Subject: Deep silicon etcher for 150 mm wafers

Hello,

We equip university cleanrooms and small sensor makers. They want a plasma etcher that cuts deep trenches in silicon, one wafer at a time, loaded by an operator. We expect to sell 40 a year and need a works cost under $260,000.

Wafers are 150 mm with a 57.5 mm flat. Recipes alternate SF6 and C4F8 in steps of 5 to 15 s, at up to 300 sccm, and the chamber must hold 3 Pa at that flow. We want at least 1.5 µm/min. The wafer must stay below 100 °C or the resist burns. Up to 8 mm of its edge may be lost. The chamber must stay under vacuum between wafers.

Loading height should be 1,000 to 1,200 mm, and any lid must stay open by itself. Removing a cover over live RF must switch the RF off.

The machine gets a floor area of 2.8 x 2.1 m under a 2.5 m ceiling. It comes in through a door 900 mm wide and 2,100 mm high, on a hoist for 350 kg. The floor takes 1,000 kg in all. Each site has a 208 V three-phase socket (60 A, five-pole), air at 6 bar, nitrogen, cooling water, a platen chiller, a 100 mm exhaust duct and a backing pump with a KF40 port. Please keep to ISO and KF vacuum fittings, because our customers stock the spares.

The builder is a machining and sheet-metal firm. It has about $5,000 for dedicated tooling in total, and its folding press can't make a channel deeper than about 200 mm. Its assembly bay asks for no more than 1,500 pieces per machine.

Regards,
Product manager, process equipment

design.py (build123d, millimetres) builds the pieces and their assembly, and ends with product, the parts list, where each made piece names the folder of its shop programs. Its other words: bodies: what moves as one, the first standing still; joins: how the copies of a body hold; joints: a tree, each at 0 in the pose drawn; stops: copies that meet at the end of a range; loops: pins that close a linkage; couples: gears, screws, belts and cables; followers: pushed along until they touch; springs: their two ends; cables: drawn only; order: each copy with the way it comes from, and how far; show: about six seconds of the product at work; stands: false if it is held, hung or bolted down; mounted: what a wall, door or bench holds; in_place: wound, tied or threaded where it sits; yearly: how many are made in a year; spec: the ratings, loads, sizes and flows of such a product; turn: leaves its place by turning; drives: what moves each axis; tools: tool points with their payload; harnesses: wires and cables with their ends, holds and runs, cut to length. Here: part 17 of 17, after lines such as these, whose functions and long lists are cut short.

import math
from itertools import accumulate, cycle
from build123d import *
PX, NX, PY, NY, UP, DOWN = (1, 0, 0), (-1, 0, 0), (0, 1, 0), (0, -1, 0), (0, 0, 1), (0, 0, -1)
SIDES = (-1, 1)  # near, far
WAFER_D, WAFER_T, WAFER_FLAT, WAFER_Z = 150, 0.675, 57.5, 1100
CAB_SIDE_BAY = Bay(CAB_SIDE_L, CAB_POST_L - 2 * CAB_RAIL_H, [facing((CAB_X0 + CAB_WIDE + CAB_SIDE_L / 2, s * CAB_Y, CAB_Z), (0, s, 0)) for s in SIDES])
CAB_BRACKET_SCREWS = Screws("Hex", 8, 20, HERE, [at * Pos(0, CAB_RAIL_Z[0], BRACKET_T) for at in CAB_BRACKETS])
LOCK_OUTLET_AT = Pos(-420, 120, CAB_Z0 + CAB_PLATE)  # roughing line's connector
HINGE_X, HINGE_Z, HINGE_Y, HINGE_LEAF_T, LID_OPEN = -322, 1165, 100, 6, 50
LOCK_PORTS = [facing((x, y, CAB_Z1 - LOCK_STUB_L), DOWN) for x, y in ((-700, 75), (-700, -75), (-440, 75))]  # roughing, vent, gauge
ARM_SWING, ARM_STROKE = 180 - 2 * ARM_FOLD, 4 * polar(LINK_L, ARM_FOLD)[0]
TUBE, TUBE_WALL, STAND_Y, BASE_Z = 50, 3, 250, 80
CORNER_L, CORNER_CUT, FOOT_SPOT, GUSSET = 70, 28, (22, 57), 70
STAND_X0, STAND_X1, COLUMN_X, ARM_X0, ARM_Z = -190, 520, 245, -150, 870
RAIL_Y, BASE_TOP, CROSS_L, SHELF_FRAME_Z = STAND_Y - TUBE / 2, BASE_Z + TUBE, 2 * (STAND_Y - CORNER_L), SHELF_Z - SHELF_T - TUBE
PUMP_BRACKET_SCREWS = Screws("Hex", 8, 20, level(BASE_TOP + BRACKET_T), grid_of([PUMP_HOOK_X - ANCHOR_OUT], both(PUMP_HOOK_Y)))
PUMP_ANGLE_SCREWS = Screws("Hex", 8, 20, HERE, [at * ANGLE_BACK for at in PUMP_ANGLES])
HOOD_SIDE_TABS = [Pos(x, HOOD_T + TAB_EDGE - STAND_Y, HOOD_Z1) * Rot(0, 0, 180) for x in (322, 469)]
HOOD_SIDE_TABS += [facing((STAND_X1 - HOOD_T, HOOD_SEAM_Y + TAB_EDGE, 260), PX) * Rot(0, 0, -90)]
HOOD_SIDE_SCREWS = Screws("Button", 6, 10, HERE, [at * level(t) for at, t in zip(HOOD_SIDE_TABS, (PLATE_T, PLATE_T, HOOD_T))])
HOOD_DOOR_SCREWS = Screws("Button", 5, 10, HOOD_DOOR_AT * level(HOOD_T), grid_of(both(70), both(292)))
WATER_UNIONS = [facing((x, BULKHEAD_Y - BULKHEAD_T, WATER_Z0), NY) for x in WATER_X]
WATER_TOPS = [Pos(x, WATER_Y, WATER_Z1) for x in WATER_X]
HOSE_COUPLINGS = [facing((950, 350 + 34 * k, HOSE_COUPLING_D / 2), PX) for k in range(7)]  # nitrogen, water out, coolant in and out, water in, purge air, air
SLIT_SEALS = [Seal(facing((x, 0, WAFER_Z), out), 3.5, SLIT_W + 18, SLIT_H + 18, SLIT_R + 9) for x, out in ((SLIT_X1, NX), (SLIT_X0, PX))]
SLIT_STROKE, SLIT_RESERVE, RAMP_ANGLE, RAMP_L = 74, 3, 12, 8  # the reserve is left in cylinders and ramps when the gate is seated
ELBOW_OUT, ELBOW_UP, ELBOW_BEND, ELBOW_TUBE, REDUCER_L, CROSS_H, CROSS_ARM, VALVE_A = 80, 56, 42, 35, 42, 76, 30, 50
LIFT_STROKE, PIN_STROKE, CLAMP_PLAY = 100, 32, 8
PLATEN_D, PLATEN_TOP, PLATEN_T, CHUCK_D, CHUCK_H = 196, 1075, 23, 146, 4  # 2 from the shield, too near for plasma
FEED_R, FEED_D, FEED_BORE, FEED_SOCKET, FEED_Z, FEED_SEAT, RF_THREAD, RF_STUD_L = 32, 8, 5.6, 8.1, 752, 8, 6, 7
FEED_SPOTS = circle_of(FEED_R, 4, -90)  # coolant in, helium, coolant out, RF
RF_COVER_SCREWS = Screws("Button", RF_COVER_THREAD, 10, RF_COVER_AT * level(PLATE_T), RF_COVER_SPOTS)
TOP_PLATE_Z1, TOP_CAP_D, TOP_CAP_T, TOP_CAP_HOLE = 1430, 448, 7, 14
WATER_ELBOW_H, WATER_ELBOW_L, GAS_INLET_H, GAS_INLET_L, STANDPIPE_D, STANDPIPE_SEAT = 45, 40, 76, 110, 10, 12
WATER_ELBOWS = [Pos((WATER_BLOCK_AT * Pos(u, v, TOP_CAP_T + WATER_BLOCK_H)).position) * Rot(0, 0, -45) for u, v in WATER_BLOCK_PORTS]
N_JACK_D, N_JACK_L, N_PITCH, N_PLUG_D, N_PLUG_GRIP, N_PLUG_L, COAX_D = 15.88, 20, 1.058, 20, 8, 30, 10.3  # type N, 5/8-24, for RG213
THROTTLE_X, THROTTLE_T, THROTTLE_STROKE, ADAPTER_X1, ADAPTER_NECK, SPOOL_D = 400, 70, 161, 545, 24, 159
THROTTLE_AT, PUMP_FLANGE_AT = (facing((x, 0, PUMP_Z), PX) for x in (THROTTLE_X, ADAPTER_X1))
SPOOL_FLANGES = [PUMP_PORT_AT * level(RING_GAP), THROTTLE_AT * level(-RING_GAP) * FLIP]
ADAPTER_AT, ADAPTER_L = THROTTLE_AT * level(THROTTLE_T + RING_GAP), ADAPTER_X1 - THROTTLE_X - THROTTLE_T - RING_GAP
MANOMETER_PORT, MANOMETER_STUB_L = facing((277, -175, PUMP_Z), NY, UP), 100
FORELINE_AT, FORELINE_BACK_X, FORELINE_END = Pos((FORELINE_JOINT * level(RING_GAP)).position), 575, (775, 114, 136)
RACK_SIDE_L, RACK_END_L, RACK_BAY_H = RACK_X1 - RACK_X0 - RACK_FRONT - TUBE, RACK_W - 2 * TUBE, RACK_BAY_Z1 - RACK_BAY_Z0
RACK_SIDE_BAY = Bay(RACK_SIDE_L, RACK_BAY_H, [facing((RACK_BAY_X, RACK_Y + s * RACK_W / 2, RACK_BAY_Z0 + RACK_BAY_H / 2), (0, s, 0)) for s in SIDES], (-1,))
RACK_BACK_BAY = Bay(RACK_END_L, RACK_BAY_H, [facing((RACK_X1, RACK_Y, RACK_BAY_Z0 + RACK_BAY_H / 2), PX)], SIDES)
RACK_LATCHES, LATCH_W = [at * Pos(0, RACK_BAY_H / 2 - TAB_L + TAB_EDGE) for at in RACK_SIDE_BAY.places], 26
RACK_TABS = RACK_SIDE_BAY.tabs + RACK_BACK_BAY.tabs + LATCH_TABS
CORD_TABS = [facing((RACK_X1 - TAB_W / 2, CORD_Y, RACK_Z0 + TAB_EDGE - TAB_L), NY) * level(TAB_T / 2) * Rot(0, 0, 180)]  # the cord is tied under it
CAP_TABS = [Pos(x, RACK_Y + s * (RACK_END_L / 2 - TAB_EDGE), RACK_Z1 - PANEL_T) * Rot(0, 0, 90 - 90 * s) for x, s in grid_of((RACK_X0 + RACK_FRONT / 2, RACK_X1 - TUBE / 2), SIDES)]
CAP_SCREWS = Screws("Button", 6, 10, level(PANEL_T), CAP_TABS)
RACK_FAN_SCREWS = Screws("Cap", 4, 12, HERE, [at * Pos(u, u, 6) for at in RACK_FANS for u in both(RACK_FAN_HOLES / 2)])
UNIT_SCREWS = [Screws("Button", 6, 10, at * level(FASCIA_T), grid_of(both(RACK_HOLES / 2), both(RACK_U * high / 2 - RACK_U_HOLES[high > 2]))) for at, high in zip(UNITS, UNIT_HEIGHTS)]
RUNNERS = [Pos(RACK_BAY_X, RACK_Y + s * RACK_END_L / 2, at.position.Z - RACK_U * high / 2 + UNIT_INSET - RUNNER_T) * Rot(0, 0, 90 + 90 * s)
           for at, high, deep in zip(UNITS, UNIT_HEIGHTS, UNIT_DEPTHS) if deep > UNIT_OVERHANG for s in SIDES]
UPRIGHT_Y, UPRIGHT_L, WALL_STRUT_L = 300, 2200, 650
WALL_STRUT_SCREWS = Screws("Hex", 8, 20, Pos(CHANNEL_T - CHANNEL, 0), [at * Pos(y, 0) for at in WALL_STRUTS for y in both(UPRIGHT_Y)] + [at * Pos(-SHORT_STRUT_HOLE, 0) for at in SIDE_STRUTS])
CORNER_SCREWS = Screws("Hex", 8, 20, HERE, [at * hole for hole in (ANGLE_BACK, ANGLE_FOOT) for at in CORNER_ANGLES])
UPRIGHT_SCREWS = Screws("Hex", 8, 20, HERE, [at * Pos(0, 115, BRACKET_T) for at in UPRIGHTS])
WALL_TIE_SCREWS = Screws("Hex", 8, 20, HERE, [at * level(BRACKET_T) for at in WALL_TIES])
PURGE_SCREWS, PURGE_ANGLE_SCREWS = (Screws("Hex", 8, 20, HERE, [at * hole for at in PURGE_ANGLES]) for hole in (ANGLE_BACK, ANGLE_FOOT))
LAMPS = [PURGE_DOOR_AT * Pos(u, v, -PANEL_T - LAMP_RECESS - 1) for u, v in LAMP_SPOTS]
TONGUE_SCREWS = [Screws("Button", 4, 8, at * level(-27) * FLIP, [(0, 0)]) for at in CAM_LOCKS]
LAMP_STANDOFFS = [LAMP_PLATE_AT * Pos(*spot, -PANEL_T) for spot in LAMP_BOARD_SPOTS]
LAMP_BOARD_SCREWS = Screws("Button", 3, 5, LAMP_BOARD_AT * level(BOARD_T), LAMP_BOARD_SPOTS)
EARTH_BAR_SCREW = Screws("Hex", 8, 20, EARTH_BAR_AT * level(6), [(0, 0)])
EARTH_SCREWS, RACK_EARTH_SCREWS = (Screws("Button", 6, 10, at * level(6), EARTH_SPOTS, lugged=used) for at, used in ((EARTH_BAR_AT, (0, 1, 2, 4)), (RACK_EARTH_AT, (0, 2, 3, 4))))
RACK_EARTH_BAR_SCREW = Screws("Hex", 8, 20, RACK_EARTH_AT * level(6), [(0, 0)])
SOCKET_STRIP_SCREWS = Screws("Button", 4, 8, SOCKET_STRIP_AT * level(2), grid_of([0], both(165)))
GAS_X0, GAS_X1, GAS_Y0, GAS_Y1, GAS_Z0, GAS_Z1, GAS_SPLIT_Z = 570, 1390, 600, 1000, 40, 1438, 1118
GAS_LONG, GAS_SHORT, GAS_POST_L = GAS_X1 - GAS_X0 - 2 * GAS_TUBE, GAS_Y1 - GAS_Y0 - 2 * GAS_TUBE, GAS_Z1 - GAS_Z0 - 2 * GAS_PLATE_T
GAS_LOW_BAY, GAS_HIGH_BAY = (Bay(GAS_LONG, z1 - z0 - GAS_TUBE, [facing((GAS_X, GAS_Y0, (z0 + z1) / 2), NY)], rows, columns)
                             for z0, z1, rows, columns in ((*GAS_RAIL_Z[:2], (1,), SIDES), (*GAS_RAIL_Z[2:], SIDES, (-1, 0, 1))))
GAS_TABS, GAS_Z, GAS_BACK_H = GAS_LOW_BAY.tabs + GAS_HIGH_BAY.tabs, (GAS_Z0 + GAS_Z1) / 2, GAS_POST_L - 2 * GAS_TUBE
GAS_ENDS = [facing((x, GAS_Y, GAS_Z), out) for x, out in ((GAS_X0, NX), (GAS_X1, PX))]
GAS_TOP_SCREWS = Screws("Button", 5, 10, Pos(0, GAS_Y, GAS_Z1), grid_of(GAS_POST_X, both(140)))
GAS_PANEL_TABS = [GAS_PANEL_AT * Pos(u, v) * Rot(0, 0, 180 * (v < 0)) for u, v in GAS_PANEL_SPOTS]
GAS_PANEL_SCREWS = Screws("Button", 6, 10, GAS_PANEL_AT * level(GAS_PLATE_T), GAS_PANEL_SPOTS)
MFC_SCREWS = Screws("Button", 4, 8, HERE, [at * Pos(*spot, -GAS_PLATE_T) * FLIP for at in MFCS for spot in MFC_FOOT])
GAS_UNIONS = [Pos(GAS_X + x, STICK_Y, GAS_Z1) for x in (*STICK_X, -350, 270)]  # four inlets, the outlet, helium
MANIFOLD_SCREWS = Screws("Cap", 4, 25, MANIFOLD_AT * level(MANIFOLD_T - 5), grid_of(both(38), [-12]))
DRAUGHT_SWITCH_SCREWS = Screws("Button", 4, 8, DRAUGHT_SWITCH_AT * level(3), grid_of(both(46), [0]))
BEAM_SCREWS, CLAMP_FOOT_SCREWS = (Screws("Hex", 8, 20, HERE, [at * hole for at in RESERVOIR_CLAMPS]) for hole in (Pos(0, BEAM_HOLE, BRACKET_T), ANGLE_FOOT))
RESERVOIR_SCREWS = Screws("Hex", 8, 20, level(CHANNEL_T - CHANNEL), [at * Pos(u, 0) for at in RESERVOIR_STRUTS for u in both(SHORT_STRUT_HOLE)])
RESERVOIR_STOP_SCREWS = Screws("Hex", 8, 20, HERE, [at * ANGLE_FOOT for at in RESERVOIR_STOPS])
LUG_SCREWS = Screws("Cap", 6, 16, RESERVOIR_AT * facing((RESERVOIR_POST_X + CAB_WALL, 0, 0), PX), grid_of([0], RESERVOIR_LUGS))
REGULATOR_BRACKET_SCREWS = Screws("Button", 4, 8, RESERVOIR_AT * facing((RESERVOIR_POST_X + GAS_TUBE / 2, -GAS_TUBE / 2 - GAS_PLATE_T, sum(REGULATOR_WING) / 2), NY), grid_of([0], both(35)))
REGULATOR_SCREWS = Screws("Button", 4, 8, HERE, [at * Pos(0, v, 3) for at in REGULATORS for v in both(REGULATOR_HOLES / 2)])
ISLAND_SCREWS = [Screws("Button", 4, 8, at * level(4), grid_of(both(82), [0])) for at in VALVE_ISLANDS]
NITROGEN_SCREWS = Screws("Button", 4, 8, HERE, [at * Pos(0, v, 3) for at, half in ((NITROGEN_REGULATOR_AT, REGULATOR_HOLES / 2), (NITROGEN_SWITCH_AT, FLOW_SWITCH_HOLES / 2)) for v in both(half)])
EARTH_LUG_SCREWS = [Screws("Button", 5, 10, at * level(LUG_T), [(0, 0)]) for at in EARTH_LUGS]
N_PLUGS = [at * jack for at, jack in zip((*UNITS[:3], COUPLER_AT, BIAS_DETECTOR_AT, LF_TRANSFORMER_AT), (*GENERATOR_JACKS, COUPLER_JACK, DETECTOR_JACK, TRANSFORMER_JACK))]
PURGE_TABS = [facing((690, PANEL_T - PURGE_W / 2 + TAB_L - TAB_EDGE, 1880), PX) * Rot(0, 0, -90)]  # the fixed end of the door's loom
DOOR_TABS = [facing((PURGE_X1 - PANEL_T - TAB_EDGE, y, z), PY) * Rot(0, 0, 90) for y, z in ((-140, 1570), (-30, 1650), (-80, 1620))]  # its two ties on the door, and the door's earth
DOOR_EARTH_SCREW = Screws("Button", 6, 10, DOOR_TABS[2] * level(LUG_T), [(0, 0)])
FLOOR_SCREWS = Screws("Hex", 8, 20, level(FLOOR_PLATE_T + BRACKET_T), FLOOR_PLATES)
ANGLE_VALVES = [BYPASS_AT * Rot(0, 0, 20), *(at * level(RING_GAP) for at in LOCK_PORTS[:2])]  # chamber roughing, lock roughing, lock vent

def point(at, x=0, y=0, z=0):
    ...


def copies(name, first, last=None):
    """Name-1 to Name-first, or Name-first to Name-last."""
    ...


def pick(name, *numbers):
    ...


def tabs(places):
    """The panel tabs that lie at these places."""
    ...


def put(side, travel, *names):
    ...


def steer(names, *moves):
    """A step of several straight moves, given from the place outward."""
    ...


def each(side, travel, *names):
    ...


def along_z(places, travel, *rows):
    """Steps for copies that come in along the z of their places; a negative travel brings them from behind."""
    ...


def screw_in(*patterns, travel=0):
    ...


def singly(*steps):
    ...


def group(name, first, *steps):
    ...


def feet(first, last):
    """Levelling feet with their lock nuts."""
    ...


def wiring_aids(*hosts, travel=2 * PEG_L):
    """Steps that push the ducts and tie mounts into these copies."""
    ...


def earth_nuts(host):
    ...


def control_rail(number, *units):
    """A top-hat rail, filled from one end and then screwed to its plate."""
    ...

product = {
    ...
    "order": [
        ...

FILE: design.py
        # Purge panel
        group("lamp board", "Lamp board-1", put(PX, 10, copies("Lamp", len(LAMPS)))),
        group("purge door", "Purge door-1", put(NX, 30, "Lamp plate-1"), put(NX, 30, copies("Door hinge leaf", 2), tabs(DOOR_TABS)), *screw_in(DOOR_EARTH_SCREW),
              put(PX, 30, copies("Lamp standoff", len(LAMP_STANDOFFS)), copies("Cam lock body", 2), copies("Cam lock barrel", 2)),
              *each(NX, 30, "@lamp board", copies("Cam lock nut", 2), copies("Cam tongue", 2)), *screw_in(LAMP_BOARD_SCREWS, *TONGUE_SCREWS)),
        group("purge panel", "Purge box-1", put(DOWN, 10, copies("Gland", 10)), put(UP, 10, copies("Union nut", 8, 17)),
              *along_z(PURGE_ANGLE_SCREWS.places, 20, copies("Rivet nut", 7, 10)), *along_z(PURGE_ANGLE_SCREWS.places, 20, copies("Strut angle", 3, 6)), *screw_in(PURGE_ANGLE_SCREWS),
              *each(PX, 200, "@purge plate", ["Valve island-3", "Regulator-3", "Flow switch-2"], "Lock keeper-1"), *screw_in(ISLAND_SCREWS[2], NITROGEN_SCREWS),
              *control_rail(4, "Remote IO-3", "Terminal row-4"), *screw_in(EARTH_LUG_SCREWS[3]),
              put(PX, 50, copies("Door hinge pin", 2), tabs(PURGE_TABS))),
        group("lower strut", "Wall strut-1", put(NY, WALL_STRUT_L, pick("Channel nut", 12, 13, 16))), group("upper strut", "Wall strut-2", put(NY, WALL_STRUT_L, pick("Channel nut", 14, 15, 21, 22))),
        group("near upright", "Upright strut-1", put(UP, UPRIGHT_L, pick("Channel nut", 1, 3, 7, 9, 23))), group("far upright", "Upright strut-2", put(UP, UPRIGHT_L, pick("Channel nut", 2, 4, 5, 6, 8, 10, 11, 24))),
        group("struts", "@purge panel", *each(NX, 20, "@lower strut", "@upper strut"), *screw_in(PURGE_SCREWS), put(UP, 20, "Socket strip-1"), *screw_in(SOCKET_STRIP_SCREWS),
              *each(NX, 20, "@near upright", "@far upright"), put(PX, 20, copies("Floor bracket", 7, 11), copies("Short strut", 2), "Earth bar-1"),
              *screw_in(WALL_STRUT_SCREWS, travel=60), put(NX, 50, copies("Strut angle", 11, 12)), *screw_in(CORNER_SCREWS, UPRIGHT_SCREWS, WALL_TIE_SCREWS, EARTH_BAR_SCREW, EARTH_SCREWS)),
        *singly(put(UP, 20, copies("Floor plate", 8)), put(UP, 25, copies("Floor bracket", 6), copies("Strut angle", 2)), put(NX, 20, copies("Channel nut", 19, 20)),
                *screw_in(CAB_BRACKET_SCREWS, PUMP_BRACKET_SCREWS, PUMP_ANGLE_SCREWS), put(UP, 1500, "@struts"), *screw_in(FLOOR_SCREWS)),
        # Electronics rack
        group("mains panel", "Mains panel-1", *wiring_aids("Mains panel-1"), *control_rail(1, *copies("Breaker", 2), "Contactor-1", "Safety relay-1", "Power supply-1"),
              put(NX, 20, "Stop button-1", "Isolator handle-1"), put(PX, 20, "Stop contacts-1", "Isolator-1"), *control_rail(5, *pick("Terminal row", 7, 6, 5, 1))),
        group("fan plate", "Fan plate-1", *earth_nuts("Fan plate-1"), put(DOWN, 20, "Rivet nut-19")),
        group("rack", "Rack floor-1", put(DOWN, 20, copies("Foot boss", 4), tabs(CORD_TABS)),
              *each(UP, 160, copies("Rack side rail", 2), copies("Rack end rail", 2), copies("Rack front post", 2) + copies("Rack back post", 2),
              copies("Rack side rail", 3, 4), copies("Rack end rail", 3, 4)),
              *(put((0, -s, 0), 45, copies("Rack runner", len(RUNNERS))[k::2], f"Rack strip-{k + 1}") for k, s in enumerate(SIDES)),
              put(UP, RACK_BAY_H, copies("Rack strip", 3, 8)),
              *along_z(RACK_TABS, 25, tabs(RACK_TABS)), *each(UP, 100, "@fan plate", tabs(CAP_TABS), copies("Rack fan", 2)), *screw_in(RACK_FAN_SCREWS), *feet(9, 12),
              steer("Mains gland-1", (0, 0, 20), (0, -60, 0), (0, 0, 160), (500, 0, 0)), put(UP, 10, copies("Hood grommet", 6, 8), "Cable bush-4"),
              put(DOWN, 100, "Earth bar-2"), *screw_in(RACK_EARTH_BAR_SCREW, RACK_EARTH_SCREWS, EARTH_LUG_SCREWS[0], travel=100),
              *each(NX, 600, "@mains panel", ["Coil generator-1", "Bias generator-1", "LF generator-1", "Turbo controller-1", "Pressure controller-1", "Computer-1", "Controller-1"]),
              *screw_in(*UNIT_SCREWS), put(UP, 90, "Rack cap-1"), *screw_in(CAP_SCREWS)),
        put(PY, 100, "@rack"),
        # Gas cabinet
        *(group(f"gas inlet {k}", f"Gas valve-{k + 4}", *each(UP, 10, f"Gas inlet pipe-{k}", f"Gas filter-{k}", f"Gas inlet pipe-{k + 4}", f"Gas union-{k}")) for k in range(1, 5)),
        group("gas outlet", "Gas manifold-1", put(NX, 10, "Gas outlet pipe-1"), *each(UP, 10, "Gas union-5", copies("Gas stub", 4), copies("Gas valve", 4))),
        group("gas sticks", "@gas outlet", put(UP, 20, copies("Flow controller", 4)), *each(UP, 20, *(f"@gas inlet {k}" for k in range(1, 5)))),
        group("stick plate", "Gas stick plate-1", *wiring_aids("Gas stick plate-1"), *control_rail(6, "Remote IO-4"),
              put(PY, 10, copies("Gland", 11, 14)), *each(NY, 40, copies("Union nut", 18, 21), "@gas sticks", "Valve island-4", "Draught switch-1"),
              *screw_in(MFC_SCREWS, MANIFOLD_SCREWS, ISLAND_SCREWS[3], DRAUGHT_SWITCH_SCREWS)),
        group("reservoir", "Gas short rail-5", put(DOWN, 40, copies("Reservoir leg", 2)), put(UP, 10, "Reservoir post-1"), put(NY, 20, copies("Reservoir gusset", 2), copies("Rivet nut", 11, 12)),
              put(NX, 20, "Reservoir-1"), *screw_in(LUG_SCREWS, travel=50), put(NY, 20, "Regulator bracket-1", copies("Strut angle", 7, 8)), put(PX, 20, copies("Regulator", 2)),
              *screw_in(REGULATOR_BRACKET_SCREWS, REGULATOR_SCREWS, BEAM_SCREWS)),
        group("gas top", "Gas top-1", *earth_nuts("Gas top-1"), *screw_in(EARTH_LUG_SCREWS[6]),
              *each(UP, 20, "Exhaust spigot-1", copies("Rivet nut", 13, 18), copies("Short strut", 3, 4), copies("Strut angle", 9, 10)),
              *screw_in(RESERVOIR_SCREWS, RESERVOIR_STOP_SCREWS, travel=60), put(NY, 50, copies("Channel nut", 17, 18)), put(UP, 20, "@reservoir"), *screw_in(CLAMP_FOOT_SCREWS), put(DOWN, 30, "Gas union-6"),
              put(UP, 25, "Gas union nut-6")),
        group("gas cabinet", "Gas floor-1", *each(UP, 40, copies("Foot boss", 5, 8), copies("Gas short rail", 2), copies("Gas post", 4), copies("Gas short rail", 3, 4)),
              put(PY, 40, copies("Gas long rail", 5, 6)), *each(NY, 40, pick("Gas long rail", 1, 3), pick("Gas long rail", 2, 4), tabs(GAS_TABS)), put(PY, 40, tabs(GAS_PANEL_TABS)),
              *along_z(GAS_ENDS, 20, copies("Gas end panel", 2)), *feet(13, 16),
              steer("@stick plate", (0, -10, 0), (0, 0, 60), (0, -20, 0), (0, 0, GAS_POST_L)), *(steer(name, (0, -20, 0), (0, 0, (GAS_Z1 / 2 - at.position.Z) / 4), (0, -400, 0)) for name,
                at in zip(GAS_PANEL_SCREWS.copies, GAS_PANEL_SCREWS.places)),
              *each(DOWN, 160, copies("Anchor stud", 3, 4), copies("Nut M12", 23, 24)), steer(copies("Nut M12", 21, 22), (0, 0, 120), (0, -400, 0)),
              *each(UP, 30, "@gas top", copies("Gas union nut", 5)), *screw_in(GAS_TOP_SCREWS), put(NY, 20, "Gas upper panel-1"), *screw_in(GAS_HIGH_BAY.screws)),
        put(PY, 100, "@gas cabinet"), put(UP, 100, copies("Hose coupling", len(HOSE_COUPLINGS)), "Mains plug-1"), put(UP, 200, "Smoked cover-1"),
        # The looms between the modules are laid and plugged; then the covers go on
        *along_z(N_PLUGS, 2 * N_PLUG_GRIP, copies("N plug", 4)), steer("N plug-5", (0, 0, -2 * N_PLUG_GRIP), (0, 200, 0)), put(PY, 200, "N plug-6"), put(NX, 15, "Tape plug-1"),
        *each(NY, 20, "RF window-1", "RF box cover-1"), *screw_in(RF_COVER_SCREWS),
        *along_z(RACK_SIDE_BAY.places, 20, copies("Rack side panel", 2)), *along_z(RACK_LATCHES, 25, copies("Rack latch", 2)),
        put(PX, 20, "Rack back panel-1"), *screw_in(RACK_SIDE_BAY.screws, RACK_BACK_BAY.screws),
        *each(NY, 20, "Cabinet side panel-1", CAB_SIDE_BAY.screws.copies[:2]),
        put(NY, 20, "Gas lower panel-1"), *screw_in(GAS_LOW_BAY.screws), steer("@purge door", (0, 0, 33), (0, -20, 0), (60, 0, 0)),
        put(PY, 10, "Hood door-1"), *screw_in(HOOD_DOOR_SCREWS),
        group("hood side", "Hood side-1", put(PY, 20, tabs(HOOD_SIDE_TABS))),
        steer("@hood side", (-100, -36, 0), (0, -150, 0)) | {"turn": {"at": [STAND_X1, CORNER_CUT - STAND_Y, BASE_TOP], "axis": UP, "angle": 20}}, *screw_in(HOOD_SIDE_SCREWS),
    ],
    "show": [
        {"move": {"lid": LID_OPEN}, "seconds": 1}, {"move": {"lid": 0}, "seconds": 0.8},
        {"move": {"slit": SLIT_STROKE, "throttle": THROTTLE_STROKE}, "seconds": 0.4},
        {"move": {"arm": ARM_SWING}, "seconds": 1.2},
        {"move": {"pin lift": WAFER_Z - PLATEN_TOP + 1}, "seconds": 0.4}, {"move": {"pin lift": 0}, "seconds": 0.3},
        {"move": {"arm": 0}, "seconds": 1},
        {"move": {"slit": 0, "lift": LIFT_STROKE}, "seconds": 0.8},
        {"move": {"throttle": 60, "coil tune": 140, "coil load": -110, "bias tune": -120, "bias load": 90, "turbo": 3600}, "seconds": 0.8},
    ],
    "spec": {
        "grams": 880000,
        "volts": 208, "watts": 7000, "wafer": WAFER_D, "mbar": 1e-6, "rpm": 36000, "range_c": [20, 45], "hot": dict.fromkeys(copies("Heater", 4), 60),
        "meets": ["SF6", "C4F8", "O2 plasma"],
        "vacuum": ["Chamber-1", "Source ring-1", "Ceramic cylinder-1", "Top plate-1", "Lock body-1", "Lock lid-1", "Slit housing-1", "Slit lid-1", "Spool tube-1", "Pump adapter-1"],
        "flows": [
            *({"of": gas, "bar": 2, "in": point(at, z=15), "out": point(GAS_UNIONS[4], z=15), "bore": 4} for gas, at in zip(("SF6 gas", "C4F8 gas", "oxygen", "argon"), GAS_UNIONS)),
            *({"of": "water", "bar": 4, "in": point(at, z=-10), "out": point(top, z=-5), "bore": 8} for at, top in zip(WATER_UNIONS, WATER_TOPS)),
            {"of": "nitrogen", "bar": 1, "in": point(ANGLE_VALVES[2], VALVE_A - 5, 0, VALVE_A), "out": point(ANGLE_VALVES[1], VALVE_A - 5, 0, VALVE_A), "bore": 20},  # vent valve, lock, roughing valve
            {"of": "nitrogen", "bar": 1, "in": point(SLIT_SEALS[1].at, z=5), "out": point(SLIT_SEALS[0].at, z=5), "open": {"slit": SLIT_STROKE, "gate ramp": RAMP_L}, "shut": {"slit": 0, "gate ramp": 0}, "bore": 40},  # slit valve
            {"of": "process gas", "bar": 1, "in": [GAS_INLET_L - 5, 0, TOP_PLATE_Z1 + GAS_INLET_H], "out": point(ADAPTER_AT, z=30), "open": {"throttle": THROTTLE_STROKE}, "bore": 0.8},
            {"of": "water", "bar": 4, **{end: point(at, WATER_ELBOW_L - 5, 0, WATER_ELBOW_H) for end, at in zip(("in", "out"), WATER_ELBOWS)}, "bore": 4},
            {"of": "coolant", "bar": 4, "in": [*FEED_SPOTS[0], FEED_Z + 5], "out": [*FEED_SPOTS[2], FEED_Z + 5], "bore": 5},
            {"of": "helium", "bar": 0.02, "in": [*FEED_SPOTS[1], FEED_Z + 5], "out": [*FEED_SPOTS[1], PLATEN_TOP - 3], "bore": 2},
        ],
        "mates": [
            ["Blade-1", "wafer pocket 150", [-ARM_STROKE, 0, WAFER_Z], UP], ["Platen-1", "wafer chuck 150", [0, 0, PLATEN_TOP], UP],
            ["Chamber-1", "slit 200", point(SLIT_SEALS[0].at), NX], ["Lock body-1", "slit 200", point(SLIT_SEALS[1].at), PX],
            ["Slit housing-1", "slit 200", point(SLIT_SEALS[0].at), PX], ["Slit housing-1", "slit 200", point(SLIT_SEALS[1].at), NX],
            ["Spool flange-1", "ISO-F160 flange", point(SPOOL_FLANGES[0]), NX], ["Spool flange-2", "ISO-F160 flange", point(SPOOL_FLANGES[1]), PX],
            ["Spool flange-3", "ISO-F160 flange", point(ADAPTER_AT), NX], ["Pump adapter-1", "ISO-K200 flange", point(PUMP_FLANGE_AT), PX],
            ["Manometer port-1", "KF16 flange", point(MANOMETER_PORT), NY], ["Lock port-1", "KF25 flange", point(LOCK_PORTS[0]), DOWN],
            ["Roughing outlet-1", "KF25 flange", point(LOCK_OUTLET_AT, z=-35), DOWN], ["Foreline bellows-2", "KF40 flange", FORELINE_END, PY],
        ],
    },
}
